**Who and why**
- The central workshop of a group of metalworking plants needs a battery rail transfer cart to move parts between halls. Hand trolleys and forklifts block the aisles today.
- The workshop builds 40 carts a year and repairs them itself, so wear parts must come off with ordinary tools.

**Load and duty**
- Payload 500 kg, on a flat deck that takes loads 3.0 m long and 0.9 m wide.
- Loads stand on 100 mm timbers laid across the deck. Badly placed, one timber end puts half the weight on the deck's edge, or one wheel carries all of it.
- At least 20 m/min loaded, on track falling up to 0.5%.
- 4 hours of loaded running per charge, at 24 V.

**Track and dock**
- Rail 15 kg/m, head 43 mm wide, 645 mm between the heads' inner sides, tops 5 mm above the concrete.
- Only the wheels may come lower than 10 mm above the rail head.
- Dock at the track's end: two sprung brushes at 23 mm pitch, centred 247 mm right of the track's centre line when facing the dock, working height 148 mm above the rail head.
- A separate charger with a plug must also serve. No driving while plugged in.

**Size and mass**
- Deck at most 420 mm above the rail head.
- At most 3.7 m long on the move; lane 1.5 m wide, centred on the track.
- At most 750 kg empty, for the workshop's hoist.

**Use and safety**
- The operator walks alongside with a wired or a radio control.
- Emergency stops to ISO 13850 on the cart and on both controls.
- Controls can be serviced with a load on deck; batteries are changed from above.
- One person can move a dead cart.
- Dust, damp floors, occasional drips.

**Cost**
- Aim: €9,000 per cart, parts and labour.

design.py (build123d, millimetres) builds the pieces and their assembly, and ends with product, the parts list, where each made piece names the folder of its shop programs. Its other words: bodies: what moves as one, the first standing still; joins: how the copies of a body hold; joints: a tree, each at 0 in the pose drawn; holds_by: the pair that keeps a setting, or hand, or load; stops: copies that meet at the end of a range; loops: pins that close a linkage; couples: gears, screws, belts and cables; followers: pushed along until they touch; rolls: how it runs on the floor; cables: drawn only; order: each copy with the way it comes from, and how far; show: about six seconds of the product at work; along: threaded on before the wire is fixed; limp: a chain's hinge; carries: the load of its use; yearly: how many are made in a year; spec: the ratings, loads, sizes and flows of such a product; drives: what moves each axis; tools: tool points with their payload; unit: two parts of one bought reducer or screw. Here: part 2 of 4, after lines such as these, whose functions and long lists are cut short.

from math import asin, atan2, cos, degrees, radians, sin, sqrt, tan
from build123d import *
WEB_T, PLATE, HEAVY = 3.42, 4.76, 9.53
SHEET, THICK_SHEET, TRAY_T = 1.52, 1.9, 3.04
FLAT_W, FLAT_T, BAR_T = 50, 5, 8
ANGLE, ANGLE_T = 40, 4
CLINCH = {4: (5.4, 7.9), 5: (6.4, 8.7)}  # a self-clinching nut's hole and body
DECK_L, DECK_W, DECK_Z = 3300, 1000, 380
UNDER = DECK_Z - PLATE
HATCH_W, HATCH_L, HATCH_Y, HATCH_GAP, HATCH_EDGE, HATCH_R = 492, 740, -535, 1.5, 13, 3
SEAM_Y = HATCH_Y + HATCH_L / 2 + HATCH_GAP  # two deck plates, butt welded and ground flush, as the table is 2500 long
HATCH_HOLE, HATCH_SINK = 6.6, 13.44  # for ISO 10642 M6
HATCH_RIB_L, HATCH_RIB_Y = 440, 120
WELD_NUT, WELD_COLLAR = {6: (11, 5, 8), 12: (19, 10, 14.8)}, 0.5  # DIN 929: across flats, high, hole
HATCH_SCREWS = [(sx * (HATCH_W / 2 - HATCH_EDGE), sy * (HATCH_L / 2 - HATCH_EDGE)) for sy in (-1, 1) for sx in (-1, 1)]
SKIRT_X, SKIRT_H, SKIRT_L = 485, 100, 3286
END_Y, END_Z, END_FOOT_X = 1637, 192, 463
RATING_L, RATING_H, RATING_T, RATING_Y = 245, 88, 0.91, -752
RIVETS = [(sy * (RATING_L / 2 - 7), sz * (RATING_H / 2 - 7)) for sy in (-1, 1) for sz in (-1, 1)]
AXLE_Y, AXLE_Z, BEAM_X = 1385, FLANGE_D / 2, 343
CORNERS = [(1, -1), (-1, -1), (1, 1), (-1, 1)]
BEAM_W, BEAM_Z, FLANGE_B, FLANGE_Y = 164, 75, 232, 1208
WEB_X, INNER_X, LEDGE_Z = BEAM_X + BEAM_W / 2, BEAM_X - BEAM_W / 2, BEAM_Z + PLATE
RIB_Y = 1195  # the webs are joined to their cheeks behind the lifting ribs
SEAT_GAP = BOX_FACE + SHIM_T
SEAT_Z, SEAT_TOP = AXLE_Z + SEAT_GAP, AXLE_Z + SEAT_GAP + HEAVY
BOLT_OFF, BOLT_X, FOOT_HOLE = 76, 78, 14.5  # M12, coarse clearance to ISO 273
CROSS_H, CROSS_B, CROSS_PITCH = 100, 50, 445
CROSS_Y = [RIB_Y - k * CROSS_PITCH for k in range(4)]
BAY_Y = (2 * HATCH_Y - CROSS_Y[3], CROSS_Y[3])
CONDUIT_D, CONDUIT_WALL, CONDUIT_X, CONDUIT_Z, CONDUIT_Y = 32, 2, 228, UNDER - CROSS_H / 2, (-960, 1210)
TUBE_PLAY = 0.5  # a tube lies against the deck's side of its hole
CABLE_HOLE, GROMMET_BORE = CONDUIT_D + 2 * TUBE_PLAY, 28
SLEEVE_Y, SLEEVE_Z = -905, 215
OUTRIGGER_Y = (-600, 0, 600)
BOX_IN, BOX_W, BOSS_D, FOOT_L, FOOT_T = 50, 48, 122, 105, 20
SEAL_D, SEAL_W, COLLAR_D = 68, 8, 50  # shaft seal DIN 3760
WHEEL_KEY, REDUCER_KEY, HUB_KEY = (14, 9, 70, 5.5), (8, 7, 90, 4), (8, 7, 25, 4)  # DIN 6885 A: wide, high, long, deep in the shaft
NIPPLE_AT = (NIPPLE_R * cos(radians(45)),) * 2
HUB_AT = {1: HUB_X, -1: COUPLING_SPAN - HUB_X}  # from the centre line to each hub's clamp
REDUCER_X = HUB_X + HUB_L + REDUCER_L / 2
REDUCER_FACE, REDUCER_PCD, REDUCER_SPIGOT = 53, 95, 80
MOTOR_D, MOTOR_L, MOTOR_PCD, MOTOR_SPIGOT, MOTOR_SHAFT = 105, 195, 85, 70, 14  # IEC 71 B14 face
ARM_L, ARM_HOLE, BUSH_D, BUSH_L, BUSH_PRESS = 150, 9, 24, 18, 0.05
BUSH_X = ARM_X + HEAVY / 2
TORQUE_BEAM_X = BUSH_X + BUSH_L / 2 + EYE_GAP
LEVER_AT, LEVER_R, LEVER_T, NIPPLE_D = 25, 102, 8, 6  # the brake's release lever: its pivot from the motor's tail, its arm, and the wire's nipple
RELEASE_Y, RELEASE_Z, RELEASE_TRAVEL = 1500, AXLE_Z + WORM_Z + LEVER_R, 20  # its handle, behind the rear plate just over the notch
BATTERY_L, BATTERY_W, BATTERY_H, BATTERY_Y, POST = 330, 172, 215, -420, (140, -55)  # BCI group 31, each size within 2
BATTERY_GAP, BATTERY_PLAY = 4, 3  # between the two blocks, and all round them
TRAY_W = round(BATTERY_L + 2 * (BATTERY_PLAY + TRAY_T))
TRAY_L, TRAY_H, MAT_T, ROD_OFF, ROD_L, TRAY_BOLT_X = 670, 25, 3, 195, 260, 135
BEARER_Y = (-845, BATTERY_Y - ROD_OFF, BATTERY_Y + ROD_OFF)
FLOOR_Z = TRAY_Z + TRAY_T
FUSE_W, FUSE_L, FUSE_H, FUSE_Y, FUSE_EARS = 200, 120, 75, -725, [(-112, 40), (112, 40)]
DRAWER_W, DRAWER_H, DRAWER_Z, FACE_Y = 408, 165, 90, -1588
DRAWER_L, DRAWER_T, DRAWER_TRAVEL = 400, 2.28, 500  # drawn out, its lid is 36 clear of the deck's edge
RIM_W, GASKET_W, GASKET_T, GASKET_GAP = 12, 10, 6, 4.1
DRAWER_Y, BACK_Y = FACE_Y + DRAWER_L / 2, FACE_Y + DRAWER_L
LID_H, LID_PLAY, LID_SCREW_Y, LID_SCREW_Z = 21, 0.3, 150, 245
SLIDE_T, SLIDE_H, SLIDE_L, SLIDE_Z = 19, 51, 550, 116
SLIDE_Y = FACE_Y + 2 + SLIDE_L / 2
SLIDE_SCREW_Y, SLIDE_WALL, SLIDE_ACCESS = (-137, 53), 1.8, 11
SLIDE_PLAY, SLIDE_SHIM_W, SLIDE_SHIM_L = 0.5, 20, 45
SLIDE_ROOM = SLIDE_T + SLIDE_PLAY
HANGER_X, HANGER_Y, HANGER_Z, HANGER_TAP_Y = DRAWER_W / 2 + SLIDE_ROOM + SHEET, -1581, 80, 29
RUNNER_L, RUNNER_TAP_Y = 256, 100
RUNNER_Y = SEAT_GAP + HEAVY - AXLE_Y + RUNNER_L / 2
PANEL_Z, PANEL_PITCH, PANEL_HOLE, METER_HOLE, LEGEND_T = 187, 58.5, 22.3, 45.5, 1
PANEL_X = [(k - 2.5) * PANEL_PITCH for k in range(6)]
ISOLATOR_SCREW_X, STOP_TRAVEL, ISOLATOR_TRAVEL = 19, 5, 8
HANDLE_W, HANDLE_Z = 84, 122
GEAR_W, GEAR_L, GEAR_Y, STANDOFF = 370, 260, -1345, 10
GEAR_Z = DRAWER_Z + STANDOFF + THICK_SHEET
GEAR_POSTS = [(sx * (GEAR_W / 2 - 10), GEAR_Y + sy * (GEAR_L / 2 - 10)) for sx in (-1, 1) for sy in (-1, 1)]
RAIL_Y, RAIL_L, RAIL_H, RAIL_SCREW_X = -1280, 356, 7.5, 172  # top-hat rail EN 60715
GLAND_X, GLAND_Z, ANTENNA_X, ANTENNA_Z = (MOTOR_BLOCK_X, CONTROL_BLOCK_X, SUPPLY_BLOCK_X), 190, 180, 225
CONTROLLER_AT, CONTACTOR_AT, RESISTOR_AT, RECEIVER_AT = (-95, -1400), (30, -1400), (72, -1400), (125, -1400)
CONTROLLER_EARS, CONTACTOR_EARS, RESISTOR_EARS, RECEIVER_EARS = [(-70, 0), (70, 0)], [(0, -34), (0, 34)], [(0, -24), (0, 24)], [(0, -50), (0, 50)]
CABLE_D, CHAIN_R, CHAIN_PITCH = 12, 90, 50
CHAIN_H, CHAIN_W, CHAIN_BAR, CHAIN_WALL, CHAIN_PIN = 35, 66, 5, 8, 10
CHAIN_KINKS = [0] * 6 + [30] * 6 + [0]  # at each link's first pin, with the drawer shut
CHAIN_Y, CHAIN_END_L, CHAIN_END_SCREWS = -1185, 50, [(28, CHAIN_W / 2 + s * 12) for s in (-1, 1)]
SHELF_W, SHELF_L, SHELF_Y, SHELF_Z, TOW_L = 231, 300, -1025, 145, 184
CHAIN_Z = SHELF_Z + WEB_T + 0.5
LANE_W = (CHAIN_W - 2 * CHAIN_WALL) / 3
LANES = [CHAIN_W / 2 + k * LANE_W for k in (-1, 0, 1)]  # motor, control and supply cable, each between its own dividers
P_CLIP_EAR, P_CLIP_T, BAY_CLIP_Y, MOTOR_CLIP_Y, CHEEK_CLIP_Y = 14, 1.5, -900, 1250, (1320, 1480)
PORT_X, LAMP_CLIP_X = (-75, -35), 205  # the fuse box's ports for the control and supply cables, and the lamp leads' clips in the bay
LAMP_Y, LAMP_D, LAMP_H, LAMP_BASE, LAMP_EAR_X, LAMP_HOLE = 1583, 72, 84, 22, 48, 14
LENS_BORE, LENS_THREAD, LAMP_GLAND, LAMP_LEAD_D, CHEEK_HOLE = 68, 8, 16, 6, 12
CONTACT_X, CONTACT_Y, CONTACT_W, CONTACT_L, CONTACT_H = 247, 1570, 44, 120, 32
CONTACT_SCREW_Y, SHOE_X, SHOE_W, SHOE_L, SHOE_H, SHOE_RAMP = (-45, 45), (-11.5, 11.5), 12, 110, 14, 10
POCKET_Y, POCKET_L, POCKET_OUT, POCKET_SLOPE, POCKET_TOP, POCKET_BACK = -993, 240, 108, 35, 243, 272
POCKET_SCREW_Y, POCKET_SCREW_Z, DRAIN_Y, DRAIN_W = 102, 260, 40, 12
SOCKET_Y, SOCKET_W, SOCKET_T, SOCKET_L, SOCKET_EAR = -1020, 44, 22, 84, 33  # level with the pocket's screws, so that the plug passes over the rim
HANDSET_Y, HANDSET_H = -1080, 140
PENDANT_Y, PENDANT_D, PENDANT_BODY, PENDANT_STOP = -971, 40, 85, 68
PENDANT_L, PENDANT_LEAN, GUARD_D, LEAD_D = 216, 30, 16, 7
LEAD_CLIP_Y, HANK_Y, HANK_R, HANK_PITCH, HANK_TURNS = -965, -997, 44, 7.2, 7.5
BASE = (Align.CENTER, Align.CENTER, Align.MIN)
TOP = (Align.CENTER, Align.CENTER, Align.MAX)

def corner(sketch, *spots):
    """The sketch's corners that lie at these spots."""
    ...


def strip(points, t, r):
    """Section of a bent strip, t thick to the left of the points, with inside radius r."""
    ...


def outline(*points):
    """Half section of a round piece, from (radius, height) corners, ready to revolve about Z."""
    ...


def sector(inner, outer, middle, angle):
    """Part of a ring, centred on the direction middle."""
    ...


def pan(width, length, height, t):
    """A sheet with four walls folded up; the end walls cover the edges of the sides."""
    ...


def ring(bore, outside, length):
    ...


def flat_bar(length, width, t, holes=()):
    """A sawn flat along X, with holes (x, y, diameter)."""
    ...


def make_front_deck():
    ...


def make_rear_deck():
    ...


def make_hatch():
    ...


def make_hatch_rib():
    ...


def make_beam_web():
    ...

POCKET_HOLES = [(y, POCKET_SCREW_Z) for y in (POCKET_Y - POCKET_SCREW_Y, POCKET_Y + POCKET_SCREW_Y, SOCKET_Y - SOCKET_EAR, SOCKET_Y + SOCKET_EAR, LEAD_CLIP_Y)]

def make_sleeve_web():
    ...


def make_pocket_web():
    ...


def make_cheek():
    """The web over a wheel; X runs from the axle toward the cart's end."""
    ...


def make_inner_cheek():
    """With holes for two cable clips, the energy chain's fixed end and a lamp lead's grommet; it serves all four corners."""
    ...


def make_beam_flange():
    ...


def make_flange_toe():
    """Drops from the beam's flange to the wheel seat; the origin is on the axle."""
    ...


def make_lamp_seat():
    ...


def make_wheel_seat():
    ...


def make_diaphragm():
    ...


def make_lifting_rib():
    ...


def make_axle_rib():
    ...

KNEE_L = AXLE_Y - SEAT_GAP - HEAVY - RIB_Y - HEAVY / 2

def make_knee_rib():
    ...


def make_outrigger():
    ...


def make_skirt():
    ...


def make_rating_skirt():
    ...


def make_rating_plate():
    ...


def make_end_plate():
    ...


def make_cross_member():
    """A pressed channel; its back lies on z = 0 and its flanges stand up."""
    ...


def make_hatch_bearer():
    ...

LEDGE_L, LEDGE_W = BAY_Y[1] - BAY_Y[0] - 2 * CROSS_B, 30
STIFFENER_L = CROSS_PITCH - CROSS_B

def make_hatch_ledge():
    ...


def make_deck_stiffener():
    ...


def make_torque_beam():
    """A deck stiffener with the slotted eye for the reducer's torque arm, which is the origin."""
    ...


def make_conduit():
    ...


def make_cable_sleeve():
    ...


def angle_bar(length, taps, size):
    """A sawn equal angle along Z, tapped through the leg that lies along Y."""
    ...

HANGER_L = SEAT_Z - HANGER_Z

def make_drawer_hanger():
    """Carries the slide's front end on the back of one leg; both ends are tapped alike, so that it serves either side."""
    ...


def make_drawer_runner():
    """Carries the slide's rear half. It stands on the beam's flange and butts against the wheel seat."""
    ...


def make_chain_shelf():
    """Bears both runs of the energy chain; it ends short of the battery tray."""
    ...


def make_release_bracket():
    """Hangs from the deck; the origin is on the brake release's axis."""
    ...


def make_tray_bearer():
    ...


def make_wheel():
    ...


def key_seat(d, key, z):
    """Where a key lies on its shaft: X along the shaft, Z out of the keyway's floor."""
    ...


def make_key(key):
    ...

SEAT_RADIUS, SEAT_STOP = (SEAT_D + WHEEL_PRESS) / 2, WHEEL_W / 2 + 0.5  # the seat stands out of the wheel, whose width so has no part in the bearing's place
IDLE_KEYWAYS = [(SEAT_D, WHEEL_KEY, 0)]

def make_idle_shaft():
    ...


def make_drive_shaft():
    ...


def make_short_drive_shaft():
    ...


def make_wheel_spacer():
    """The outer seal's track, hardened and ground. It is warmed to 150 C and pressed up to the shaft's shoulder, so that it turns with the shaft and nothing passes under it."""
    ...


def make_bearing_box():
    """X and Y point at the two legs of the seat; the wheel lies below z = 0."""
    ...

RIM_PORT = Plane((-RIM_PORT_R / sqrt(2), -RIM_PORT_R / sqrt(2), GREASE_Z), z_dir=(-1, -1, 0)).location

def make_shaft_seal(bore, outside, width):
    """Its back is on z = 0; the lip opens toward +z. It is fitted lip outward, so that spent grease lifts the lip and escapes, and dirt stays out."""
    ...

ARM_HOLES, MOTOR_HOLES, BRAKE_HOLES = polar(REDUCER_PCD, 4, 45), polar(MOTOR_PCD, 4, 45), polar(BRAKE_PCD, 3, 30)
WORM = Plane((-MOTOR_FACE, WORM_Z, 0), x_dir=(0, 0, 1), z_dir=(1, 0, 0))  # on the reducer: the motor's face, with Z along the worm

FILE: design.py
def make_release_head():
    """The barrel of the pull cable's handle, M12; Z points out of its bracket."""
    room = -6 - RELEASE_TRAVEL - 3
    with BuildPart() as part:
        revolve(outline((3.05, 10), (5.5, 10), (5.5, 0), (6, 0), (6, -16), (5.5, -16), (5.5, -42), (4, -42), (4, -55), (1, -55), (1, room - 4), (3.05, room - 4), (3.05, room), (4.3, room), (4.3, -6), (3.05, -6)), Axis.Z)
        add(make_ring_nut(10, 18, 4))
    return part.part


def make_release_handle():
    """Pulled with 30 N; a quarter turn locks it."""
    collar = -6 - RELEASE_TRAVEL
    with BuildPart() as part:
        revolve(outline((0, collar - 6), (3, collar - 6), (3, collar - 3), (4.2, collar - 3), (4.2, collar), (3, collar), (3, 14), (6, 14), (6, 40), (0, 40)), Axis.Z)
        with Locations((0, 0, 40)):
            Cylinder(7, 60, rotation=(0, 90, 0))
        fillet(part.edges().group_by(Axis.X)[0] + part.edges().group_by(Axis.X)[-1], 3)
    return part.part


def make_release_adjuster():
    """The sheath's end, M6; it is set between two nuts, with 2 of slack in the wire."""
    with BuildPart() as part:
        revolve(outline((1, -18), (3, -18), (3, 14), (4, 14), (4, 26), (1, 26)), Axis.Z)
    return part.part


def make_brake_disc():
    with BuildPart() as part:
        revolve(outline((6, 1), (13.9, 1), (13.9, 4), (30, 4), (30, 11), (13.9, 11), (13.9, 19), (6, 19)), Axis.Z)
        Box(7.8, 4, 20, align=(Align.MIN, Align.CENTER, Align.MIN), mode=Mode.SUBTRACT)
    return part.part


def make_torque_arm():
    with BuildPart() as part:
        with BuildSketch():
            with BuildLine():
                lean = (63 - 24) / ARM_L
                low, high = (63 * sqrt(1 - lean ** 2), 63 * lean), (24 * sqrt(1 - lean ** 2), ARM_L + 24 * lean)
                Line(low, high)
                ThreePointArc(high, (0, ARM_L + 24), (-high[0], high[1]))
                Line((-high[0], high[1]), (-low[0], low[1]))
                ThreePointArc((-low[0], low[1]), (0, -63), low)
            make_face()
            Circle(REDUCER_SPIGOT / 2 + 0.3, mode=Mode.SUBTRACT)
            with Locations((0, ARM_L)):
                Circle(BUSH_D / 2, mode=Mode.SUBTRACT)
            with Locations(*ARM_HOLES):
                Circle(ARM_HOLE / 2, mode=Mode.SUBTRACT)
        extrude(amount=HEAVY)
    return part.part


def make_torque_bush():
    half, r = BUSH_L / 2, (BUSH_D + BUSH_PRESS) / 2
    with BuildPart() as part:
        revolve(outline((5.05, -half), (8, -half), (8, 2 - half), (r - 0.5, 2 - half), (r, 3 - half), (r, half - 2), (8, half - 2), (8, half), (5.05, half)), Axis.Z)
    return part.part


# ======== Battery bay

TRAY_BOLTS = [(s * TRAY_BOLT_X, y) for y in BEARER_Y for s in (-1, 1)]
RODS = [(0, y) for y in BEARER_Y[1:]]
FUSE_SCREWS = [(x, FUSE_Y + y) for x, y in FUSE_EARS]


def make_battery_tray():
    with BuildPart() as part:
        add(pan(TRAY_W, TRAY_L, TRAY_H, TRAY_T))
        with Locations((0, -HATCH_Y)):
            with Locations(*TRAY_BOLTS, *RODS):
                Hole(5)
            with Locations(*FUSE_SCREWS):
                Hole(CLINCH[5][0] / 2)
    return part.part


STOP_L, STOP_Y = TRAY_W - 4 * TRAY_T, BATTERY_W + BATTERY_GAP / 2 + BATTERY_PLAY


def make_battery_stop():
    return flat_bar(STOP_L, LEDGE_W, FLAT_T)


def make_battery_mat():
    with BuildPart() as part:
        with BuildSketch():
            RectangleRounded(STOP_L, 2 * STOP_Y - 0.5, 5)
        extrude(amount=MAT_T)
    return part.part


CLAMP_L, CLAMP_HOLES = 2 * ROD_OFF + 30, [(s * ROD_OFF, 0, 10) for s in (-1, 1)]


def make_battery_clamp():
    return flat_bar(CLAMP_L, FLAT_W, BAR_T, CLAMP_HOLES)


def make_battery():
    with BuildPart() as part:
        with BuildSketch():
            RectangleRounded(BATTERY_L, BATTERY_W, 8)
        extrude(amount=BATTERY_H)
        fillet(part.edges().group_by(Axis.Z)[0], 4)
        with Locations((POST[0], POST[1], BATTERY_H), (-POST[0], POST[1], BATTERY_H)):  # posts under their insulating boots
            Cylinder(11, 18, align=BASE)
        with Locations((0, 30, BATTERY_H)):
            with GridLocations(170, 0, 2, 1):
                Box(100, 40, 4, align=BASE)
    return part.part


# The fuse box's own glands: where each stands, the way it points and its diameter
FUSE_GLANDS = {
    "contacts": ((FUSE_W / 2, -35, 40), (1, 0, 0), 20), "front lamp": ((FUSE_W / 2, -5, 58), (1, 0, 0), 15), "rear lamp": ((-FUSE_W / 2, -35, 40), (-1, 0, 0), 15),
    "plus": ((-75, 30, FUSE_H), (0, 0, 1), 20), "minus": ((-40, 30, FUSE_H), (0, 0, 1), 20),
    "pendant": ((5, -35, FUSE_H), (0, 0, 1), 16), "charge plus": ((30, -35, FUSE_H), (0, 0, 1), 15), "charge minus": ((55, -35, FUSE_H), (0, 0, 1), 15), "pilot": ((80, -35, FUSE_H), (0, 0, 1), 15)}
GLAND_L = 16
FUSE_PORTS, PORT_DEPTH = [Vector(x, -30, FUSE_H) for x in PORT_X], 12  # M25 x 1.5, for the control and supply cables


def make_fuse_box():
    with BuildPart() as part:
        with BuildSketch():
            RectangleRounded(FUSE_W, FUSE_L, 8)
        extrude(amount=FUSE_H)
        with BuildSketch():
            with Locations((0, FUSE_EARS[0][1])):
                SlotOverall(FUSE_W + 44, 20)
            with Locations(*FUSE_EARS):
                Circle(2.75, mode=Mode.SUBTRACT)
        extrude(amount=4)
        with Locations((45, 22, FUSE_H)):  # the flap over the fuses
            Box(90, 56, 4, align=BASE)
        for spot, way, d in FUSE_GLANDS.values():
            with BuildSketch(Plane(spot, z_dir=way)):
                RegularPolygon(d / 2, 6, major_radius=False)
            extrude(amount=GLAND_L)
        with Locations(*FUSE_PORTS):
            Hole(12.5, PORT_DEPTH)
    return part.part


# ======== Control drawer

def make_drawer_box():
    """Face, floor and back in one strip; the origin is under the middle of its floor."""
    half = DRAWER_L / 2
    with BuildPart() as part:
        with BuildSketch(Plane.YZ):
            add(strip([(-half, DRAWER_H), (-half, 0), (half, 0), (half, DRAWER_H)], DRAWER_T, DRAWER_T))
        extrude(amount=DRAWER_W / 2, both=True)
        with Locations(*[(x, y - DRAWER_Y) for x, y in GEAR_POSTS]):
            Hole(3.55)
        with BuildSketch(Plane.XZ.offset(half)):
            with Locations((0, PANEL_Z - DRAWER_Z)):
                for x, d in zip(PANEL_X, [METER_HOLE] + [PANEL_HOLE] * 5):
                    with Locations((x, 0)):
                        Circle(d / 2)
                with Locations((PANEL_X[5] - ISOLATOR_SCREW_X, 0), (PANEL_X[5] + ISOLATOR_SCREW_X, 0)):
                    Circle(2.25)
            with Locations((-HANDLE_W / 2, HANDLE_Z - DRAWER_Z), (HANDLE_W / 2, HANDLE_Z - DRAWER_Z)):
                Circle(2.75)
        extrude(amount=-DRAWER_T, mode=Mode.SUBTRACT)
        with BuildSketch(Plane.XZ.offset(-half)):
            with Locations(*[(x, GLAND_Z - DRAWER_Z) for x in GLAND_X]):
                Circle(12.7)
            with Locations((ANTENNA_X, ANTENNA_Z - DRAWER_Z)):
                Circle(4.2)
        extrude(amount=DRAWER_T, mode=Mode.SUBTRACT)
    return part.part


INSIDE_W, INSIDE_L = DRAWER_W - 2 * DRAWER_T, DRAWER_L - 2 * DRAWER_T


def make_drawer_side():
    with BuildPart() as part:
        with BuildSketch() as sketch:
            with Locations((0, DRAWER_T)):
                Rectangle(INSIDE_L, DRAWER_H - DRAWER_T, align=(Align.CENTER, Align.MIN))
            fillet(sketch.vertices().group_by(Axis.Y)[0], DRAWER_T)
            with Locations(*[(y, SLIDE_Z - DRAWER_Z) for y in SLIDE_SCREW_Y]):
                Circle(CLINCH[5][0] / 2, mode=Mode.SUBTRACT)
            with Locations(*[(s * LID_SCREW_Y, LID_SCREW_Z - DRAWER_Z) for s in (-1, 1)]):
                Circle(CLINCH[4][0] / 2, mode=Mode.SUBTRACT)
        extrude(amount=DRAWER_T)
    return part.part


def border(width, t):
    """A flat frame that fills the drawer's mouth, lying on z = 0."""
    with BuildPart() as part:
        with BuildSketch():
            Rectangle(INSIDE_W, INSIDE_L)
            RectangleRounded(INSIDE_W - 2 * width, INSIDE_L - 2 * width, 3, mode=Mode.SUBTRACT)
        extrude(amount=t)
    return part.part


def make_drawer_rim():
    """Stiffens the face and bears the lid's gasket."""
    return border(RIM_W, DRAWER_T)


def make_lid_gasket():
    return border(GASKET_W, GASKET_T)


LID_W, LID_L, LID_Z = DRAWER_W + 2 * (LID_PLAY + SHEET), DRAWER_L + 2 * (LID_PLAY + SHEET), DRAWER_Z + DRAWER_H + GASKET_GAP + SHEET


def make_drawer_lid():
    """Drawn upside down, as it is folded."""
    with BuildPart() as part:
        add(pan(LID_W, LID_L, LID_H + SHEET, SHEET))
        with BuildSketch(Plane.YZ):
            with Locations(*[(s * LID_SCREW_Y, LID_Z - LID_SCREW_Z) for s in (-1, 1)]):
                Circle(2.25)
        extrude(amount=LID_W, both=True, mode=Mode.SUBTRACT)
    return part.part


GEAR_SCREWS = [(at[0] + x, at[1] + y) for at, ears in ((CONTROLLER_AT, CONTROLLER_EARS), (CONTACTOR_AT, CONTACTOR_EARS), (RESISTOR_AT, RESISTOR_EARS), (RECEIVER_AT, RECEIVER_EARS)) for x, y in ears]
RAIL_SCREWS = [(s * RAIL_SCREW_X, RAIL_Y) for s in (-1, 1)]


def make_gear_plate():
    with BuildPart() as part:
        with BuildSketch():
            RectangleRounded(GEAR_W, GEAR_L, 5)
            with Locations((0, -GEAR_Y)):
                with Locations(*GEAR_POSTS):
                    Circle(2.4, mode=Mode.SUBTRACT)
                with Locations(*GEAR_SCREWS, *RAIL_SCREWS):
                    Circle(CLINCH[4][0] / 2, mode=Mode.SUBTRACT)
        extrude(amount=THICK_SHEET)
    return part.part


SLIDE_PEG = -SLIDE_L / 2 + 15
# Both members have plain holes. The heads lie inside the slide, and each screw is reached through a larger hole in the other member.
CHANNEL_HOLES = [(y - SLIDE_Y, 0) for y in (HANGER_Y + HANGER_TAP_Y, RUNNER_Y - RUNNER_TAP_Y, RUNNER_Y + RUNNER_TAP_Y)]
BAR_HOLES = [(DRAWER_Y + y - SLIDE_Y, 0) for y in SLIDE_SCREW_Y]


def make_slide_channel():
    """The slide's fixed part: X along the cart, Z from the drawer's side toward the runner."""
    with BuildPart() as part:
        with BuildSketch(Plane.YZ):
            with Locations((0, 3)):
                Rectangle(SLIDE_H, SLIDE_ROOM - 3, align=(Align.CENTER, Align.MIN))
            with Locations((0, 10)):
                Rectangle(SLIDE_H - 6, 7.8 + 2 * SLIDE_PLAY, mode=Mode.SUBTRACT)
            Rectangle(SLIDE_H - 14, 14, mode=Mode.SUBTRACT)
        extrude(amount=SLIDE_L / 2, both=True)
        with Locations((SLIDE_PEG, 0, 15)):
            Box(20, 8, 4.2, align=TOP)
        with Locations(*[Location(spot, (180, 0, 0)) for spot in CHANNEL_HOLES]):
            CounterBoreHole(2.75, SLIDE_ACCESS / 2, SLIDE_ROOM - SLIDE_WALL)
        with Locations(*BAR_HOLES):
            Hole(SLIDE_ACCESS / 2)
    return part.part


def make_slide_bar():
    with BuildPart() as part:
        with BuildSketch(Plane.YZ):
            Rectangle(SLIDE_H - 14.2, 7, align=(Align.CENTER, Align.MIN))
            with Locations((0, 10)):
                Rectangle(SLIDE_H - 6.2, 7.8)
            with Locations((0, 14)):
                Rectangle(8.4, 2, mode=Mode.SUBTRACT)
        extrude(amount=SLIDE_L / 2, both=True)
        with Locations((SLIDE_PEG - 10, 0, 10.3)):
            Box(DRAWER_TRAVEL + 20, 8.4, 4, align=(Align.MIN, Align.CENTER, Align.MIN), mode=Mode.SUBTRACT)
        with Locations(*[(*spot, SLIDE_ROOM) for spot in BAR_HOLES]):
            CounterBoreHole(2.75, SLIDE_ACCESS / 2, SLIDE_ROOM - SLIDE_WALL)
        with Locations(*CHANNEL_HOLES):
            Hole(SLIDE_ACCESS / 2)
    return part.part


def make_slide_lever():
    with BuildPart() as part:
        with BuildSketch(Plane.YZ):
            RectangleRounded(16, 11, 3)
        extrude(amount=-32)
        fillet(part.faces().sort_by(Axis.X)[0].edges(), 2.5)
    return part.part


def make_handle():
    """A bow that leaves the panel square and then leans down."""
    out, drop = 21, 18
    with BuildPart() as part:
        with BuildLine() as bow:
            FilletPolyline((-HANDLE_W / 2, 0, 8), (-HANDLE_W / 2, -drop, out), (HANDLE_W / 2, -drop, out), (HANDLE_W / 2, 0, 8), radius=11)
        with BuildSketch(Plane(bow.line @ 0, z_dir=bow.line % 0)):
            Circle(3)
        sweep()
        with GridLocations(HANDLE_W, 0, 2, 1):
            Cylinder(6, 13, align=BASE)
            Hole(2.5, 8)
    return part.part


# Panel fittings: Z points out of the panel, whose face is z = 0; the barrels are M22 x 1, for holes to IEC 60947-5-1
BARREL_R, BARREL_L = 11, 16


def make_legend_plate():
    with BuildPart() as part:
        with BuildSketch():
            Circle(12.8)
            Rectangle(25.6, 25, align=(Align.CENTER, Align.MIN))
            Circle(BARREL_R + 0.1, mode=Mode.SUBTRACT)
        extrude(amount=LEGEND_T)
    return part.part


def make_battery_meter():
    with BuildPart() as part:
        revolve(outline((0, -42), (21, -42), (21, -16), (22.5, -16), (22.5, 0), (25, 0), (25, 2.5), (23, 4.5), (20, 4.5), (20, 3), (0, 3)), Axis.Z)
        with Locations((0, 3, 3)):
            Box(28, 10, 1.2, mode=Mode.SUBTRACT)
    return part.part


def make_pilot_lamp(height):
    with BuildPart() as part:
        revolve(outline((0, -40), (10, -40), (10, -BARREL_L), (BARREL_R, -BARREL_L), (BARREL_R, 0), (12.5, 0), (12.5, 4), (11.5, 4), (11.5, height), (0, height)), Axis.Z)
        fillet(part.edges().group_by(Axis.Z)[-1], 3)
    return part.part


def make_ring_nut(bore, across, height):
    with BuildPart() as part:
        with BuildSketch():
            RegularPolygon(across / 2, 6, major_radius=False)
            Circle(bore / 2, mode=Mode.SUBTRACT)
        extrude(amount=height)
    return part.part


def make_meter_ring():
    return ring(45, 54, 8)


def switch_head(room):
    """Bezel and barrel, with a room of that length for the collar on the stem."""
    with BuildPart() as part:
        revolve(outline((5.05, -BARREL_L), (BARREL_R, -BARREL_L), (BARREL_R, 0), (12.8, 0), (12.8, 6), (11.5, 8), (5.05, 8), (5.05, 0), (8, 0), (8, -room), (5.05, -room)), Axis.Z)
    return part.part


def make_stop_head():
    return switch_head(3 + STOP_TRAVEL)


def make_stop_button():
    with BuildPart() as part:
        revolve(outline((0, -10), (5, -10), (5, -3), (7.5, -3), (7.5, 0), (5, 0), (5, 14), (11, 14), (16.5, 18), (16.5, 24), (12, 27), (0, 27.5)), Axis.Z)
    return part.part


def make_selector_head():
    with BuildPart() as part:
        add(switch_head(3.2))
        extrude(sector(5.05, 8.5, 180, 240), -3.2)
    return part.part


def make_selector_knob():
    with BuildPart() as part:
        revolve(outline((0, -10), (5, -10), (5, 8.1), (10, 8.1), (10, 12), (0, 12)), Axis.Z)
        with BuildSketch(Plane.XY.offset(-0.1)):
            add(sector(4, 7.5, -45, 30))
        extrude(amount=-3)
        with BuildSketch(Plane.XY.offset(12)):
            SlotOverall(23, 6, rotation=55)
        extrude(amount=11, taper=4)
    return part.part


def make_contact_block():
    """With its fixing nut; it stands on the inside of the panel."""
    with BuildPart() as part:
        with BuildSketch():
            RectangleRounded(30, 38, 3)
        extrude(amount=-48)
        Hole(BARREL_R, 20)
    return part.part


ISOLATOR_STUDS = [(-13, 0, -84), (13, 0, -84)]


def make_isolator_case():
    with BuildPart() as part:
        with BuildSketch():
            RectangleRounded(52, 48, 5)
        extrude(amount=-72)
        with Locations(*ISOLATOR_STUDS):
            Cylinder(5, 12, align=BASE)
        Hole(4.05, 40)
        with Locations((0, 0, -10)):
            Cylinder(7, 4 + ISOLATOR_TRAVEL, align=TOP, mode=Mode.SUBTRACT)
        with GridLocations(2 * ISOLATOR_SCREW_X, 0, 2, 1):
            Hole(2, 10)
    return part.part


def make_isolator_plunger():
    with BuildPart() as part:
        revolve(outline((0, -28), (4, -28), (4, -14), (6.5, -14), (6.5, -10), (4, -10), (4, 22), (0, 22)), Axis.Z)
    return part.part


def make_isolator_knob():
    with BuildPart() as part:
        revolve(outline((4, 10), (10, 10), (10, 26), (20, 31), (23.5, 33), (23.5, 40), (21, 43), (16, 44), (15, 43), (0, 43.5), (0, 22), (4, 22)), Axis.Z)
    return part.part


def make_cable_gland(bore):
    """M25 x 1.5; the thread points to -z."""
    with BuildPart() as part:
        revolve(outline((bore / 2, -9), (12.5, -9), (12.5, 0), (13, 0), (13, 20), (10, 26), (bore / 2, 26)), Axis.Z)
        for z, height in ((0, 5), (9, 10)):
            with BuildSketch(Plane.XY.offset(z)):
                RegularPolygon(15, 6, major_radius=False)
                Circle(12, mode=Mode.SUBTRACT)
            extrude(amount=height)
    return part.part


def make_antenna():
    with BuildPart() as part:
        revolve(outline((0, -10), (4, -10), (4, 0), (7, 0), (7, 8), (5, 10), (3.5, 70), (0, 71)), Axis.Z)
    return part.part


# Switchgear: the origin is on the gear plate, and each terminal is a boss whose top takes the wire
CONTROLLER_POSTS = {"M1": (-42, 26, 54), "M2": (-16, 26, 54), "B-": (16, 26, 54), "B+": (42, 26, 54),
                    **{name: (14 * k - 49, -26, 54) for k, name in enumerate(("enable", "brake+", "forward", "reverse", "brake-", "speed", "logic", "coil"))}}
CONTACTOR_POSTS = {"in": (12, 10, 72), "out": (-12, 10, 72), "A1": (12, -16, 72), "A2": (-12, -16, 72), "mirror": (0, -3, 72)}
RESISTOR_POSTS = {"in": (0, 8, 22), "out": (0, -8, 22)}
RECEIVER_POSTS = {"out": (-12, 25, 40), "aerial": (16, 25, 40), "stop in": (-20, 0, 40), "stop out": (-20, -25, 40), "travel feed": (16, -25, 40)}


def panel_unit(width, length, height, ears, posts):
    with BuildPart() as part:
        with BuildSketch():
            RectangleRounded(width, length, 4)
        extrude(amount=height)
        with BuildSketch():
            SlotCenterPoint((0, 0), ears[1], 16)
            with Locations(*ears):
                Circle(2.25, mode=Mode.SUBTRACT)
        extrude(amount=3)
        with Locations(*posts.values()):
            Cylinder(5, 10, align=TOP)
    return part.part


def make_motor_controller():
    with BuildPart() as part:
        add(panel_unit(124, 84, 46, CONTROLLER_EARS, CONTROLLER_POSTS))
        with Locations((0, 0, 46)):  # cooling fins
            with GridLocations(0, 8, 1, 4):
                Box(110, 2.5, 8, align=BASE)
    return part.part


def make_main_contactor():
    return panel_unit(44, 52, 64, CONTACTOR_EARS, CONTACTOR_POSTS)


def make_precharge_resistor():
    return panel_unit(18, 32, 15, RESISTOR_EARS, RESISTOR_POSTS)


def make_radio_receiver():
    return panel_unit(64, 84, 32, RECEIVER_EARS, RECEIVER_POSTS)


def make_top_hat_rail():
    with BuildPart() as part:
        with BuildSketch(Plane.YZ):
            add(strip([(-17.5, RAIL_H - 1), (-13.5, RAIL_H - 1), (-13.5, 0), (13.5, 0), (13.5, RAIL_H - 1), (17.5, RAIL_H - 1)], 1, 0.5))
        extrude(amount=RAIL_L / 2, both=True)
        with GridLocations(2 * RAIL_SCREW_X, 0, 2, 1):
            Hole(2.4)
    return part.part


def middles(poles):
    """Where poles of these widths lie side by side, from the middle of their block."""
    return [sum(poles[:k]) + (pole - sum(poles)) / 2 for k, pole in enumerate(poles)]


def rail_unit(width, depth, shoulder, nose, poles=()):
    """A device that clips over the rail: the shoulders take the wires, the nose stands between them."""
    poles = poles or (width,)
    with BuildPart() as part:
        with BuildSketch(Plane.YZ):
            with Locations((0, 3)):
                Rectangle(depth, shoulder - 3, align=(Align.CENTER, Align.MIN))
                Rectangle(depth / 2, nose - 3, align=(Align.CENTER, Align.MIN))
            with Locations((0, RAIL_H - 0.5)):
                Rectangle(35, 1, mode=Mode.SUBTRACT)
            Rectangle(33, 2 * RAIL_H, mode=Mode.SUBTRACT)
        extrude(amount=width / 2, both=True)
        for x, pole in zip(middles(poles), poles):
            with Locations((x, 0, nose)):
                Box(pole - 3, depth / 4, 3, align=BASE)
    return part.part


# ======== Energy chain; its pins stand along Z, and it bends toward -Y

LINK_NECK, END_PLATE_T = CHAIN_H / 2 + 0.3, 4


def side_plates(pegs, length):
    """Both side plates from a pin at the origin: the inner pair, with pegs, runs toward -X and the outer pair, with holes, toward +X."""
    layer = CHAIN_WALL / 2
    with BuildSketch() as plate:
        Circle(CHAIN_H / 2)
        Rectangle(length, CHAIN_H, align=(Align.MAX if pegs else Align.MIN, Align.CENTER))
        if not pegs:
            Circle(CHAIN_PIN / 2 + 0.05, mode=Mode.SUBTRACT)
    with BuildPart() as part:
        for face in (Plane.XY, Plane((0, 0, CHAIN_W), (1, 0, 0), (0, 0, -1))):
            extrude(face.offset(layer * pegs) * plate.sketch, layer, face.z_dir)
            if pegs:
                with Locations(face.offset(0.5)):
                    Cylinder(CHAIN_PIN / 2, layer, align=BASE)
    return part.part


def make_chain_link():
    with BuildPart() as part:
        add(side_plates(False, CHAIN_PITCH - LINK_NECK))
        with Locations((CHAIN_PITCH, 0)):
            add(side_plates(True, CHAIN_PITCH - LINK_NECK))
        with BuildSketch(Plane.YZ.offset(CHAIN_PITCH / 2)):  # two cross bars and two dividers
            with Locations((0, CHAIN_W / 2)):
                Rectangle(CHAIN_H, CHAIN_W - 2 * CHAIN_WALL)
            with Locations(*[(0, z) for z in LANES]):
                Rectangle(CHAIN_H - 2 * CHAIN_BAR, LANE_W - 2, mode=Mode.SUBTRACT)
        extrude(amount=CHAIN_PITCH / 2 - LINK_NECK, both=True)
    return part.part


def chain_end(pegs):
    """Half a link, a foot for two screws, and the clamp that takes the pull off the cables."""
    way = -1 if pegs else 1
    with BuildPart() as part:
        add(side_plates(pegs, CHAIN_END_L))
        with Locations((way * (CHAIN_END_L + LINK_NECK) / 2, -way * (CHAIN_H - END_PLATE_T) / 2, CHAIN_W / 2)):
            Box(CHAIN_END_L - LINK_NECK, END_PLATE_T, CHAIN_W)
        with BuildSketch(Plane.YZ.offset(way * CHAIN_END_L)):
            Rectangle(CHAIN_H, CHAIN_W, align=(Align.CENTER, Align.MIN))
            with Locations(*[(0, z) for z in LANES]):
                Circle(CABLE_D / 2, mode=Mode.SUBTRACT)
        extrude(amount=-way * 12)
        with Locations(*[Plane((way * back, 0, up), z_dir=(0, 1, 0)) for back, up in CHAIN_END_SCREWS]):
            Hole(2.25)
    return part.part


def make_chain_fixed_end():
    return chain_end(True)


def make_chain_moving_end():
    return chain_end(False)


CHAIN = [Pos(CHAIN_H / 2 - INNER_X, CHAIN_Y, CHAIN_Z) * Rot(0, 0, 90)]  # each link's place, and last the moving end's
for kink in CHAIN_KINKS[1:] + [0]:
    CHAIN.append(CHAIN[-1] * Pos(CHAIN_PITCH, 0) * Rot(0, 0, -kink))
TOW_TAPS = [(0, ANGLE / 2 + up - CHAIN_W / 2, CHAIN[-1].position.Y - back - BACK_Y - TOW_L / 2) for back, up in CHAIN_END_SCREWS]


def make_tow_arm():
    """Stands out of the drawer's back and carries the chain's moving end."""
    return angle_bar(TOW_L, TOW_TAPS, 4)


# ======== Lamps, charging contacts and pocket

def make_lamp_base():
    """Z points down from the wheel seat."""
    with BuildPart() as part:
        Cylinder(LAMP_D / 2 + 2, LAMP_BASE, align=BASE)
        Cylinder(LAMP_HOLE / 2 - 0.5, LAMP_GLAND, align=TOP)  # its gland takes the cable through the plate
        with BuildSketch():
            SlotCenterToCenter(2 * LAMP_EAR_X, 16)
            with GridLocations(2 * LAMP_EAR_X, 0, 2, 1):
                Circle(2.75, mode=Mode.SUBTRACT)
        extrude(amount=4)
        with Locations((0, 0, LAMP_BASE)):  # the lens's thread and the column of LEDs
            Cylinder(LENS_BORE / 2, LENS_THREAD, align=BASE)
            Cylinder(12, 40, align=BASE)
    return part.part


def make_lamp_lens():
    with BuildPart() as part:
        Cylinder(LAMP_D / 2, LAMP_H - LAMP_BASE, align=BASE)
        fillet(part.edges().sort_by(Axis.Z)[-1], 7)
        offset(amount=(LENS_BORE - LAMP_D) / 2, openings=part.faces().sort_by(Axis.Z)[0])
    return part.part


def make_contact_holder():
    with BuildPart() as part:
        Box(CONTACT_W, CONTACT_L, CONTACT_H, align=TOP)
        chamfer(part.edges().filter_by(Axis.Y), 2)
        with Locations(*[(x, 0, -CONTACT_H) for x in SHOE_X]):
            add(make_contact_shoe(), mode=Mode.SUBTRACT)
        with Locations(*[Location((0, y, -CONTACT_H), (180, 0, 0)) for y in CONTACT_SCREW_Y]):
            CounterBoreHole(2.75, 5, CONTACT_H - 4)
        with Locations(Location((0, CONTACT_L / 2, -CONTACT_H / 2), (-90, 0, 0))):  # the screw of its end cap
            Cone(5, 4, 1.5, align=BASE)
    return part.part


def make_contact_shoe():
    """One of two poles side by side; each rides up on its own sprung brush of the dock."""
    half = SHOE_L / 2
    with BuildPart() as part:
        with BuildSketch(Plane.YZ):
            Polygon((-half, 0), (-half, SHOE_RAMP / 2 - SHOE_H), (SHOE_RAMP - half, -SHOE_H), (half - SHOE_RAMP, -SHOE_H), (half, SHOE_RAMP / 2 - SHOE_H), (half, 0), align=None)
        extrude(amount=SHOE_W / 2, both=True)
        Box(6, 50, 4, align=BASE)
        with Locations((0, 0, 4)):  # anchored in the holder
            Box(10, 58, 3, align=BASE)
    return part.part


POCKET_RISE, POCKET_H = POCKET_OUT * tan(radians(POCKET_SLOPE)), POCKET_TOP - LEDGE_Z


def make_pocket_shell():
    """Back, sloping floor and front in one strip; the origin is where the web meets the beam's flange."""
    with BuildPart() as part:
        with BuildSketch(Plane.XZ):
            add(strip([(0, POCKET_BACK - LEDGE_Z), (0, 0), (POCKET_OUT, POCKET_RISE), (POCKET_OUT, POCKET_H)], THICK_SHEET, THICK_SHEET))
        extrude(amount=POCKET_L / 2 - THICK_SHEET, both=True)
        with BuildSketch(Plane.YZ):
            with Locations((-POCKET_Y, -LEDGE_Z)):
                with Locations(*POCKET_HOLES):
                    Circle(3.5)
                with Locations((SLEEVE_Y, SLEEVE_Z)):
                    Circle(CABLE_HOLE / 2 + 1)
        extrude(amount=THICK_SHEET, mode=Mode.SUBTRACT)
        with BuildSketch(Plane.XZ.offset(-DRAIN_Y), Plane.XZ.offset(DRAIN_Y)):  # two drains, right through the lowest bend
            Rectangle(DRAIN_W / 2, DRAIN_W, align=(Align.MIN, Align.MIN))
            Rectangle(2 * DRAIN_W, DRAIN_W / 2, rotation=POCKET_SLOPE)
        extrude(amount=DRAIN_W / 2, both=True, mode=Mode.SUBTRACT)
    return part.part


def make_pocket_side():
    with BuildPart() as part:
        with BuildSketch() as sketch:
            Polygon((0, 0), (POCKET_OUT, POCKET_RISE), (POCKET_OUT, POCKET_H), (0, POCKET_H), align=None)
            fillet(corner(sketch, (0, 0), (POCKET_OUT, POCKET_RISE)), 2 * THICK_SHEET)
            with Locations((POCKET_OUT / 2, POCKET_H)):
                SlotOverall(80, 44, rotation=90, mode=Mode.SUBTRACT)
            fillet(corner(sketch, (POCKET_OUT / 2 - 22, POCKET_H), (POCKET_OUT / 2 + 22, POCKET_H)), 6)
        extrude(amount=THICK_SHEET)
    return part.part

def make_charging_socket():
    """X runs along the cart, Z out of the web. The charger's plug bridges the two pilot contacts."""
    with BuildPart() as part:
        with BuildSketch():
            SlotCenterToCenter(2 * SOCKET_EAR, 20)
            with GridLocations(2 * SOCKET_EAR, 0, 2, 1):
                Circle(3.3, mode=Mode.SUBTRACT)
        extrude(amount=4)
        with BuildSketch():
            RectangleRounded(SOCKET_W, SOCKET_T, 6)
        extrude(amount=SOCKET_L)
        with Locations((0, 0, SOCKET_L)):
            with GridLocations(20, 0, 2, 1):
                Hole(7, 25)
            with GridLocations(0, 13, 1, 2):
                Hole(2, 15)
            with Locations((SOCKET_W / 2, 0)):  # keyway
                Box(5, 4, 25, align=TOP, mode=Mode.SUBTRACT)
    return part.part


def make_pendant():
    """A round grip; Z runs from the middle of its foot out through the bend guard, and the buttons face X."""
    with BuildPart() as part:
        revolve(outline((0, 0), (PENDANT_D / 2, 0), (PENDANT_D / 2, PENDANT_BODY), (GUARD_D / 2, PENDANT_BODY + 35), (GUARD_D / 2, PENDANT_L - 25), (LEAD_D / 2 + 2, PENDANT_L), (0, PENDANT_L)), Axis.Z)
        Sphere(PENDANT_D / 2)
        with BuildSketch(Plane.YZ):
            with Locations((0, 9), (0, 27)):  # forward and reverse
                Circle(8)
            with Locations((0, PENDANT_STOP)):
                Circle(11)
        extrude(amount=PENDANT_D / 2 + 3)
        with Locations(Plane.YZ.shift_origin((0, 0, 45))):  # the speed knob
            Cylinder(7, PENDANT_D / 2 + 8, align=BASE)
    return part.part


def make_pendant_stop():
    with BuildPart() as part:
        revolve(outline((0, 0), (8, 0), (8, 5), (14, 7), (14, 10), (10, 13), (0, 13.5)), Axis.Z)
    return part.part


def make_radio_handset():
    """It stands against the pocket's back; X points out of the web."""
    with BuildPart() as part:
        with BuildSketch(Plane.XZ) as sketch:
            Polygon((0, 0), (38, 38 * tan(radians(POCKET_SLOPE))), (38, HANDSET_H), (0, HANDSET_H), align=None)
            fillet(sketch.vertices(), 8)
        extrude(amount=26, both=True)
        with Locations(Plane.YZ.offset(38)):
            with Locations((0, 90)):
                with GridLocations(24, 26, 2, 3):
                    Cylinder(8, 3, align=BASE)
    return part.part


def make_grommet(bore, hole, wall):
    with BuildPart() as part:
        revolve(outline((bore / 2, -2), (hole / 2 + 2.5, -2), (hole / 2 + 2.5, 0), (hole / 2, 0), (hole / 2, wall), (hole / 2 + 1.5, wall), (hole / 2, wall + 2), (bore / 2, wall + 2)), Axis.Z)
    return part.part


def make_conduit_bush():
    bore = CONDUIT_D / 2 - CONDUIT_WALL
    with BuildPart() as part:
        revolve(outline((bore - 1, -10), (bore - 0.3, -10), (bore + 0.25, -7), (bore + 0.25, -4), (bore, -4), (bore, 0), (CONDUIT_D / 2, 0), (CONDUIT_D / 2, 2), (bore, 2), (bore - 1, 1)), Axis.Z)
    return part.part


def make_cable_clip(cable, hole):
    """Hangs under z = 0, round a cable along Y."""
    with BuildPart() as part:
        with BuildSketch(Plane.XZ):
            Rectangle(P_CLIP_EAR + 6, P_CLIP_T, align=(Align.MIN, Align.MAX))
            with Locations((0, -cable / 2 - P_CLIP_T)):
                Circle(cable / 2 + P_CLIP_T)
                Circle(cable / 2, mode=Mode.SUBTRACT)
        extrude(amount=6, both=True)
        with Locations((P_CLIP_EAR, 0)):
            Hole(hole / 2)
    return part.part


# ======== Standard fasteners

HEXAGON = {6: (10, 4), 8: (13, 5.3), 10: (16, 6.4), 12: (18, 7.5)}
LOCK_NUT = {8: (6.8, 9.2), 10: (8.4, 11.4), 12: (10.8, 14.4)}
WASHER = {8: (8.4, 16, 1.6), 10: (10.5, 20, 2), 12: (13, 24, 2.5)}


def make_hex_bolt(d, length):
    with BuildPart() as part:
        with BuildSketch():
            RegularPolygon(HEXAGON[d][0] / 2, 6, major_radius=False)
        extrude(amount=HEXAGON[d][1])
        Cylinder(d / 2, length, align=TOP)
    return part.part


def socket_screw(d, length, head, key):
    """head: its half section above the shank; key: the socket's size."""
    top = head[-1][1]
    with BuildPart() as part:
        revolve(outline((0, -length), (d / 2, -length), *head, (0, top)), Axis.Z)
        with BuildSketch(Plane.XY.offset(top)):
            RegularPolygon(key / 2, 6, major_radius=False)
        extrude(amount=-0.4 * d, mode=Mode.SUBTRACT)
    return part.part


def make_button_screw(d, length):
    return socket_screw(d, length, [(d / 2, 0), (0.95 * d, 0), (0.95 * d, 0.08 * d), (0.75 * d, 0.38 * d), (0.42 * d, 0.55 * d)], {4: 2.5, 5: 3}[d])


def make_cap_screw(d, length):
    return socket_screw(d, length, [(d / 2, 0), (0.75 * d + 0.5, 0), (0.75 * d + 0.5, d)], {4: 3, 5: 4, 6: 5, 8: 6}[d])


def make_hatch_screw():
    return socket_screw(6, 16, [(3, 3 - HATCH_SINK / 2), (HATCH_SINK / 2, 0)], 4)


def make_set_screw(d, length):
    return socket_screw(d, length, [(d / 2, 0)], d / 2)


def make_lock_nut(d):
    with BuildPart() as part:
        add(make_ring_nut(d, HEXAGON[d][0], LOCK_NUT[d][0]))
        add(ring(d, HEXAGON[d][0] - 1.2, LOCK_NUT[d][1]))
    return part.part


def make_weld_nut(d):
    """Its collar centres it in the plate's hole."""
    across, height, hole = WELD_NUT[d]
    with BuildPart() as part:
        add(make_ring_nut(d, across, height))
        with Locations((0, 0, -WELD_COLLAR)):
            add(ring(d, hole - 0.1, WELD_COLLAR))
    return part.part


def make_clinch_nut(d):
    shank, body = (size / 2 for size in CLINCH[d])
    with BuildPart() as part:
        revolve(outline((d / 2, -0.9), (shank, -0.9), (shank, 0), (body, 0), (body, 2), (d / 2, 2)), Axis.Z)
    return part.part


def make_tie_rod():
    with BuildPart() as part:
        Cylinder(4, ROD_L, align=TOP)
    return part.part


def make_rivet():
    grip = FLAT_T + RATING_T
    with BuildPart() as part:
        revolve(outline((0, -grip - 1.5), (2.25, -grip - 1.5), (2.25, -grip), (1.5, -grip), (1.5, 0), (2.6, 0), (2, 1.2), (0, 1.8)), Axis.Z)
    return part.part


# ======== Places

X, Y, Z = Vector(1, 0, 0), Vector(0, 1, 0), Vector(0, 0, 1)


def at(spot, way, across=None):
    """A place whose Z points along way."""
    return Plane(Vector(spot), x_dir=across, z_dir=way).location


def lengthwise(x, y, z, sy, t):
    """For a plate t thick that stands along the cart, centred on x, with its X toward the end sy."""
    return at((x - sy * t / 2, y, z), X * sy, Y * sy)


def crosswise(x, y, z, sx, t):
    """For a plate t thick that stands across the cart, centred on y, with its X toward the side sx."""
    return at((x, y + sx * t / 2, z), Y * -sx, X * sx)


def station(sx, sy):
    """On a wheel's centre, with Y toward the cart's end."""
    return at((sx * BEAM_X, sy * AXLE_Y, AXLE_Z), Z, X * sy)


def axle(sx, sy, side=1, along=0):
    """On a wheel's axle, with X up and Z outward (side 1) or inward (side -1)."""
    return at((sx * (BEAM_X + side * along), sy * AXLE_Y, AXLE_Z), X * (sx * side), Z)


def box(sx, sy, side):
    return at(axle(sx, sy, side, BOX_IN).position, X * (sx * side), Z if sx * side == sy else Y * -sy)


def panel(x, out=0, z=PANEL_Z):
    return at((x, FACE_Y - out, z), -Y, X)


def slide(sx):
    return at((sx * DRAWER_W / 2, SLIDE_Y, SLIDE_Z), X * sx, Y)


def on_rail(x):
    return Pos(x, RAIL_Y, GEAR_Z)


def under_bearer(x):
    return Pos(x, BAY_CLIP_Y, UNDER - CROSS_H)


def on_cheek(sx, sy):
    """For two clips on the side of an inner cheek that faces away from the wheel."""
    return [at((sx * INNER_X, sy * y, CONDUIT_Z), X * sx, -Z) for y in CHEEK_CLIP_Y]


def cheek(sx, sy, side):
    return lengthwise(sx * (BEAM_X + side * (BEAM_W - WEB_T) / 2), sy * AXLE_Y, AXLE_Z, sy, WEB_T)


def in_pocket(r, y):
    """The middle of something round that lies in the corner between the pocket's back and floor."""
    return Vector(POCKET_X + r, y, POCKET_FLOOR + r * POCKET_VEE)


def pendant_place():
    """Its foot stands in the pocket's corner and its bend guard leans on the rim."""
    foot, lean = in_pocket(PENDANT_D / 2, PENDANT_Y), radians(PENDANT_LEAN)
    rim = Vector(WEB_X + POCKET_OUT - THICK_SHEET, PENDANT_Y, POCKET_TOP) - foot
    rise = atan2(rim.Z, rim.X) + asin(GUARD_D / 2 / rim.length)
    out = X * cos(rise) + Z * sin(rise)
    return at(foot, out * cos(lean) + Y * sin(lean), out * sin(lean) - Y * cos(lean))


BOXES = [(sx, sy, side) for sx, sy in CORNERS for side in (1, -1)]
OPEN_BOXES = [b for b in BOXES if b[1:] == (1, -1)]
LAMP_CORNERS, PLAIN_CORNERS = [(1, -1), (-1, 1)], [(-1, -1), (1, 1)]
# Each box's two bolts: on the seat's face, with Z into the box's foot and Y toward the axle
BOLTS = [station(sx, sy) * place for sx, sy, side in BOXES for place in (at((sx * sy * side * BOLT_X, BOLT_OFF, SEAT_GAP), -Z, X), at((sx * sy * side * BOLT_X, -SEAT_GAP, -BOLT_OFF), Y, -X))]
REDUCER = at((REDUCER_X, AXLE_Y, AXLE_Z), X, Y)
MOTOR = REDUCER * WORM.location
BRAKE = at((MOTOR * Pos(0, 0, -MOTOR_L)).position, -Y, X)
LEVER = BRAKE * Pos(0, 0, LEVER_AT)
WIRE_END = LEVER * Pos(0, LEVER_R, (LEVER_T + NIPPLE_D) / 2)
RELEASE, ADJUSTER = [at((REDUCER_X, y, RELEASE_Z), Y, -X) for y in (RELEASE_Y, RIB_Y)]
HUBS = [axle(sx, 1, 1, x - BEAM_X) for sx, x in HUB_AT.items()]
BUSH, TORQUE_EYE = [at((x, AXLE_Y, AXLE_Z + ARM_L), X, Y) for x in (BUSH_X, TORQUE_BEAM_X)]
LAMPS = [at((sx * BEAM_X, sy * LAMP_Y, SEAT_Z), -Z, X) for sx, sy in LAMP_CORNERS]
BATTERIES = [Pos(0, BATTERY_Y + s * (BATTERY_W + BATTERY_GAP) / 2, FLOOR_Z + MAT_T) * Rot(0, 0, 90 + 90 * s) for s in (-1, 1)]
POCKET_VEE = 1 / cos(radians(POCKET_SLOPE)) + tan(radians(POCKET_SLOPE))
POCKET_X, POCKET_FLOOR = WEB_X + THICK_SHEET, LEDGE_Z + THICK_SHEET * POCKET_VEE  # inside, at the back
SOCKET = at((POCKET_X, SOCKET_Y, POCKET_SCREW_Z), X, Y)
LEAD_CLIP = at((POCKET_X, LEAD_CLIP_Y, POCKET_SCREW_Z - P_CLIP_EAR), -X, Z)
PENDANT = pendant_place()
LID_SCREWS = [at((sx * DRAWER_W / 2, DRAWER_Y + sy * LID_SCREW_Y, LID_SCREW_Z), X * sx) for sx in (1, -1) for sy in (-1, 1)]
GLANDS = [at((x, BACK_Y, GLAND_Z), Y, X) for x in GLAND_X]
CHANNEL_SEATS = [at((slide(sx) * Pos(*spot, SLIDE_ROOM)).position, X * sx, Y * sx) for sx in (1, -1) for spot in CHANNEL_HOLES]
BAR_SEATS = [slide(sx) * Pos(*spot) for sx in (1, -1) for spot in BAR_HOLES]
CHAIN_SCREWS = [end * at((way * back, -way * (CHAIN_H / 2 - END_PLATE_T), up), Y * way) for end, way in ((CHAIN[-1], 1), (CHAIN[0], -1)) for back, up in CHAIN_END_SCREWS]
CABLE_CLIPS = [under_bearer(x) for x in PORT_X] + [at((TORQUE_BEAM_X + HEAVY / 2, MOTOR_CLIP_Y, UNDER - FLAT_W), Z, Y)] + on_cheek(1, 1)
LAMP_CLIPS = [place for sx, sy in LAMP_CORNERS for place in (under_bearer(sx * LAMP_CLIP_X), *on_cheek(sx, sy))]
GREASE_PORTS = [(box(*b) * Pos(*NIPPLE_AT, BOX_W), box(*b) * RIM_PORT)[::b[2]] for b in BOXES]  # for the nipple and the plug
FUSE_BOX = Vector(0, FUSE_Y, FLOOR_Z)
ANTENNA = at((ANTENNA_X, BACK_Y, ANTENNA_Z), Y, X)


def lift(z):
    return Pos(0, 0, z)


def behind(z):
    """Turned round, on the far side of something z thick."""
    return Pos(0, 0, -z) * Rot(180, 0, 0)


def copies(piece, places):
    return [Location(place) * piece for place in places]


if __name__ == "__main__":
    assembly = Compound(children=[
        Pos(0, SEAM_Y, UNDER) * make_front_deck(),  # Front deck-1
        Pos(0, SEAM_Y, UNDER) * make_rear_deck(),  # Rear deck-1
        Pos(0, HATCH_Y, UNDER) * make_hatch(),  # Hatch-1
        *copies(make_hatch_rib(), [crosswise(0, HATCH_Y + s * HATCH_RIB_Y, UNDER - LEDGE_W / 2, 1, FLAT_T) for s in (-1, 1)]),  # Hatch rib
        *copies(make_hatch_screw(), [Pos(x, HATCH_Y + y, DECK_Z) for x, y in HATCH_SCREWS]),  # Hatch screw
        lengthwise(WEB_X - WEB_T / 2, 0, LEDGE_Z, 1, WEB_T) * make_pocket_web(),  # Pocket web-1
        lengthwise(INNER_X + WEB_T / 2, 0, LEDGE_Z, 1, WEB_T) * make_sleeve_web(),  # Sleeve web-1
        *copies(make_beam_web(), [lengthwise(-BEAM_X - s * (BEAM_W - WEB_T) / 2, 0, LEDGE_Z, 1, WEB_T) for s in (1, -1)]),  # Beam web
        *copies(make_cheek(), [cheek(*c, 1) for c in CORNERS]),  # Cheek
        *copies(make_inner_cheek(), [cheek(*c, -1) for c in CORNERS]),  # Inner cheek
        *copies(make_diaphragm(), [crosswise(sx * BEAM_X, k * (RIB_Y - 30), (UNDER + LEDGE_Z) / 2, 1, WEB_T) for sx in (1, -1) for k in (-1, 0, 1)]),  # Diaphragm
        *copies(make_beam_flange(), [at((sx * BEAM_X, 0, BEAM_Z), Z, Y) for sx in (1, -1)]),  # Beam flange
        *copies(make_flange_toe(), [station(*c) for c in CORNERS]),  # Flange toe
        *copies(make_lamp_seat(), [station(*c) for c in LAMP_CORNERS]),  # Lamp seat
        *copies(make_wheel_seat(), [station(*c) for c in PLAIN_CORNERS]),  # Wheel seat
        *copies(make_weld_nut(12), [place * behind(HEAVY) for k, place in enumerate(BOLTS) if k % 4]),  # Weld nut
        *copies(make_weld_nut(6), [Pos(x, HATCH_Y + y, UNDER) * behind(PLATE) for x, y in HATCH_SCREWS] + [at((WEB_X - WEB_T, y, z), -X) for y, z in POCKET_HOLES]),  # Small weld nut
        *copies(make_lifting_rib(), [crosswise(sx * WEB_X, sy * RIB_Y, UNDER, sx, HEAVY) for sx, sy in CORNERS]),  # Lifting rib
        *copies(make_axle_rib(), [crosswise(sx * WEB_X, sy * AXLE_Y, UNDER, sx, PLATE) for sx, sy in CORNERS]),  # Axle rib
        *copies(make_knee_rib(), [Pos(sx * (WEB_X + (FLANGE_B - BEAM_W) / 4), sy * (RIB_Y + HEAVY / 2 + KNEE_L / 2), AXLE_Z - PLATE / 2) for sx, sy in CORNERS]),  # Knee rib
        *copies(make_outrigger(), [crosswise(sx * WEB_X, y, UNDER, sx, PLATE) for sx in (1, -1) for y in OUTRIGGER_Y]),  # Outrigger
        at((SKIRT_X, 0, UNDER - SKIRT_H / 2), X, Y) * make_rating_skirt(),  # Rating skirt-1
        at((-SKIRT_X, 0, UNDER - SKIRT_H / 2), -X, Y) * make_skirt(),  # Skirt-1
        at((SKIRT_X + FLAT_T, RATING_Y, UNDER - SKIRT_H / 2), X, Y) * make_rating_plate(),  # Rating plate-1
        *copies(make_rivet(), [at((SKIRT_X + FLAT_T + RATING_T, RATING_Y + y, UNDER - SKIRT_H / 2 + z), X) for y, z in RIVETS]),  # Rivet
        *copies(make_end_plate(), [crosswise(0, sy * (END_Y - PLATE / 2), UNDER, 1, PLATE) for sy in (-1, 1)]),  # End plate
        *copies(make_cross_member(), [at((0, -RIB_Y, CONDUIT_Z), Y, -X)] + [at((0, y, CONDUIT_Z), -Y, X) for y in CROSS_Y[2::-1]]),  # Cross member
        *copies(make_hatch_bearer(), [at((0, BAY_Y[0], CONDUIT_Z), Y, -X), at((0, BAY_Y[1], CONDUIT_Z), -Y, X)]),  # Hatch bearer
        *copies(make_hatch_ledge(), [at((sx * (INNER_X - LEDGE_W / 2), HATCH_Y, UNDER), -Z, Y) for sx in (1, -1)]),  # Hatch ledge
        *copies(make_deck_stiffener(), [lengthwise(0, y, UNDER - FLAT_W / 2, 1, FLAT_T) for y in [-RIB_Y - STIFFENER_L / 2] + [y + STIFFENER_L / 2 for y in CROSS_Y[::-1]]]),  # Deck stiffener
        TORQUE_EYE * make_torque_beam(),  # Torque beam-1
        RELEASE * lift(-PLATE) * make_release_bracket(),  # Release bracket-1
        Pos(-INNER_X, SHELF_Y, SHELF_Z) * make_chain_shelf(),  # Chain shelf-1
        *copies(make_conduit(), [at((sx * CONDUIT_X, CONDUIT_Y[0], CONDUIT_Z), Y) for sx in (1, -1)]),  # Conduit
        *copies(make_conduit_bush(), [at((sx * CONDUIT_X, y, CONDUIT_Z), Y * s) for sx in (1, -1) for y, s in zip(CONDUIT_Y, (-1, 1))] + [at((INNER_X, SLEEVE_Y, SLEEVE_Z), -X), at((WEB_X, SLEEVE_Y, SLEEVE_Z), X)]),  # Conduit bush
        at((INNER_X, SLEEVE_Y, SLEEVE_Z), X) * make_cable_sleeve(),  # Cable sleeve-1
        *copies(make_grommet(GROMMET_BORE, CABLE_HOLE, PLATE), [at((sx * CONDUIT_X, -RIB_Y, CONDUIT_Z - TUBE_PLAY), Y) for sx in (1, -1)]),  # Grommet
        *copies(make_grommet(LAMP_LEAD_D + 0.5, CHEEK_HOLE, WEB_T), [at((sx * INNER_X, sy * LAMP_Y, CONDUIT_Z), X * sx) for sx, sy in LAMP_CORNERS]),  # Lamp grommet
        *copies(make_drawer_hanger(), [at((sx * HANGER_X, HANGER_Y, HANGER_Z + HANGER_L / 2), Z * sx, X * sx) for sx in (1, -1)]),  # Drawer hanger
        *copies(make_drawer_runner(), [at((sx * HANGER_X, RUNNER_Y, LEDGE_Z + FLAT_W / 2), X * sx, Y * sx) for sx in (1, -1)]),  # Drawer runner
        *copies(make_tray_bearer(), [Pos(0, y, LEDGE_Z) for y in BEARER_Y]),  # Tray bearer

        *copies(make_wheel(), [axle(*c) for c in CORNERS]),  # Wheel
        *copies(make_idle_shaft(), [axle(*c) for c in CORNERS[:2]]),  # Idle shaft
        axle(1, 1) * make_drive_shaft(),  # Drive shaft-1
        axle(-1, 1) * make_short_drive_shaft(),  # Short drive shaft-1
        *copies(make_key(WHEEL_KEY), [axle(*c) * key_seat(*IDLE_KEYWAYS[0]).location for c in CORNERS]),  # Wheel key
        *copies(make_wheel_spacer(), [axle(*c, 1, SEAT_STOP) for c in CORNERS]),  # Wheel spacer
        *copies(make_bearing_box(), [box(*b) for b in BOXES]),  # Bearing box
        *copies(make_shaft_seal(COLLAR_D, SEAL_D, SEAL_W), [box(*b) * behind(-SEAL_W) for b in BOXES]),  # Box seal
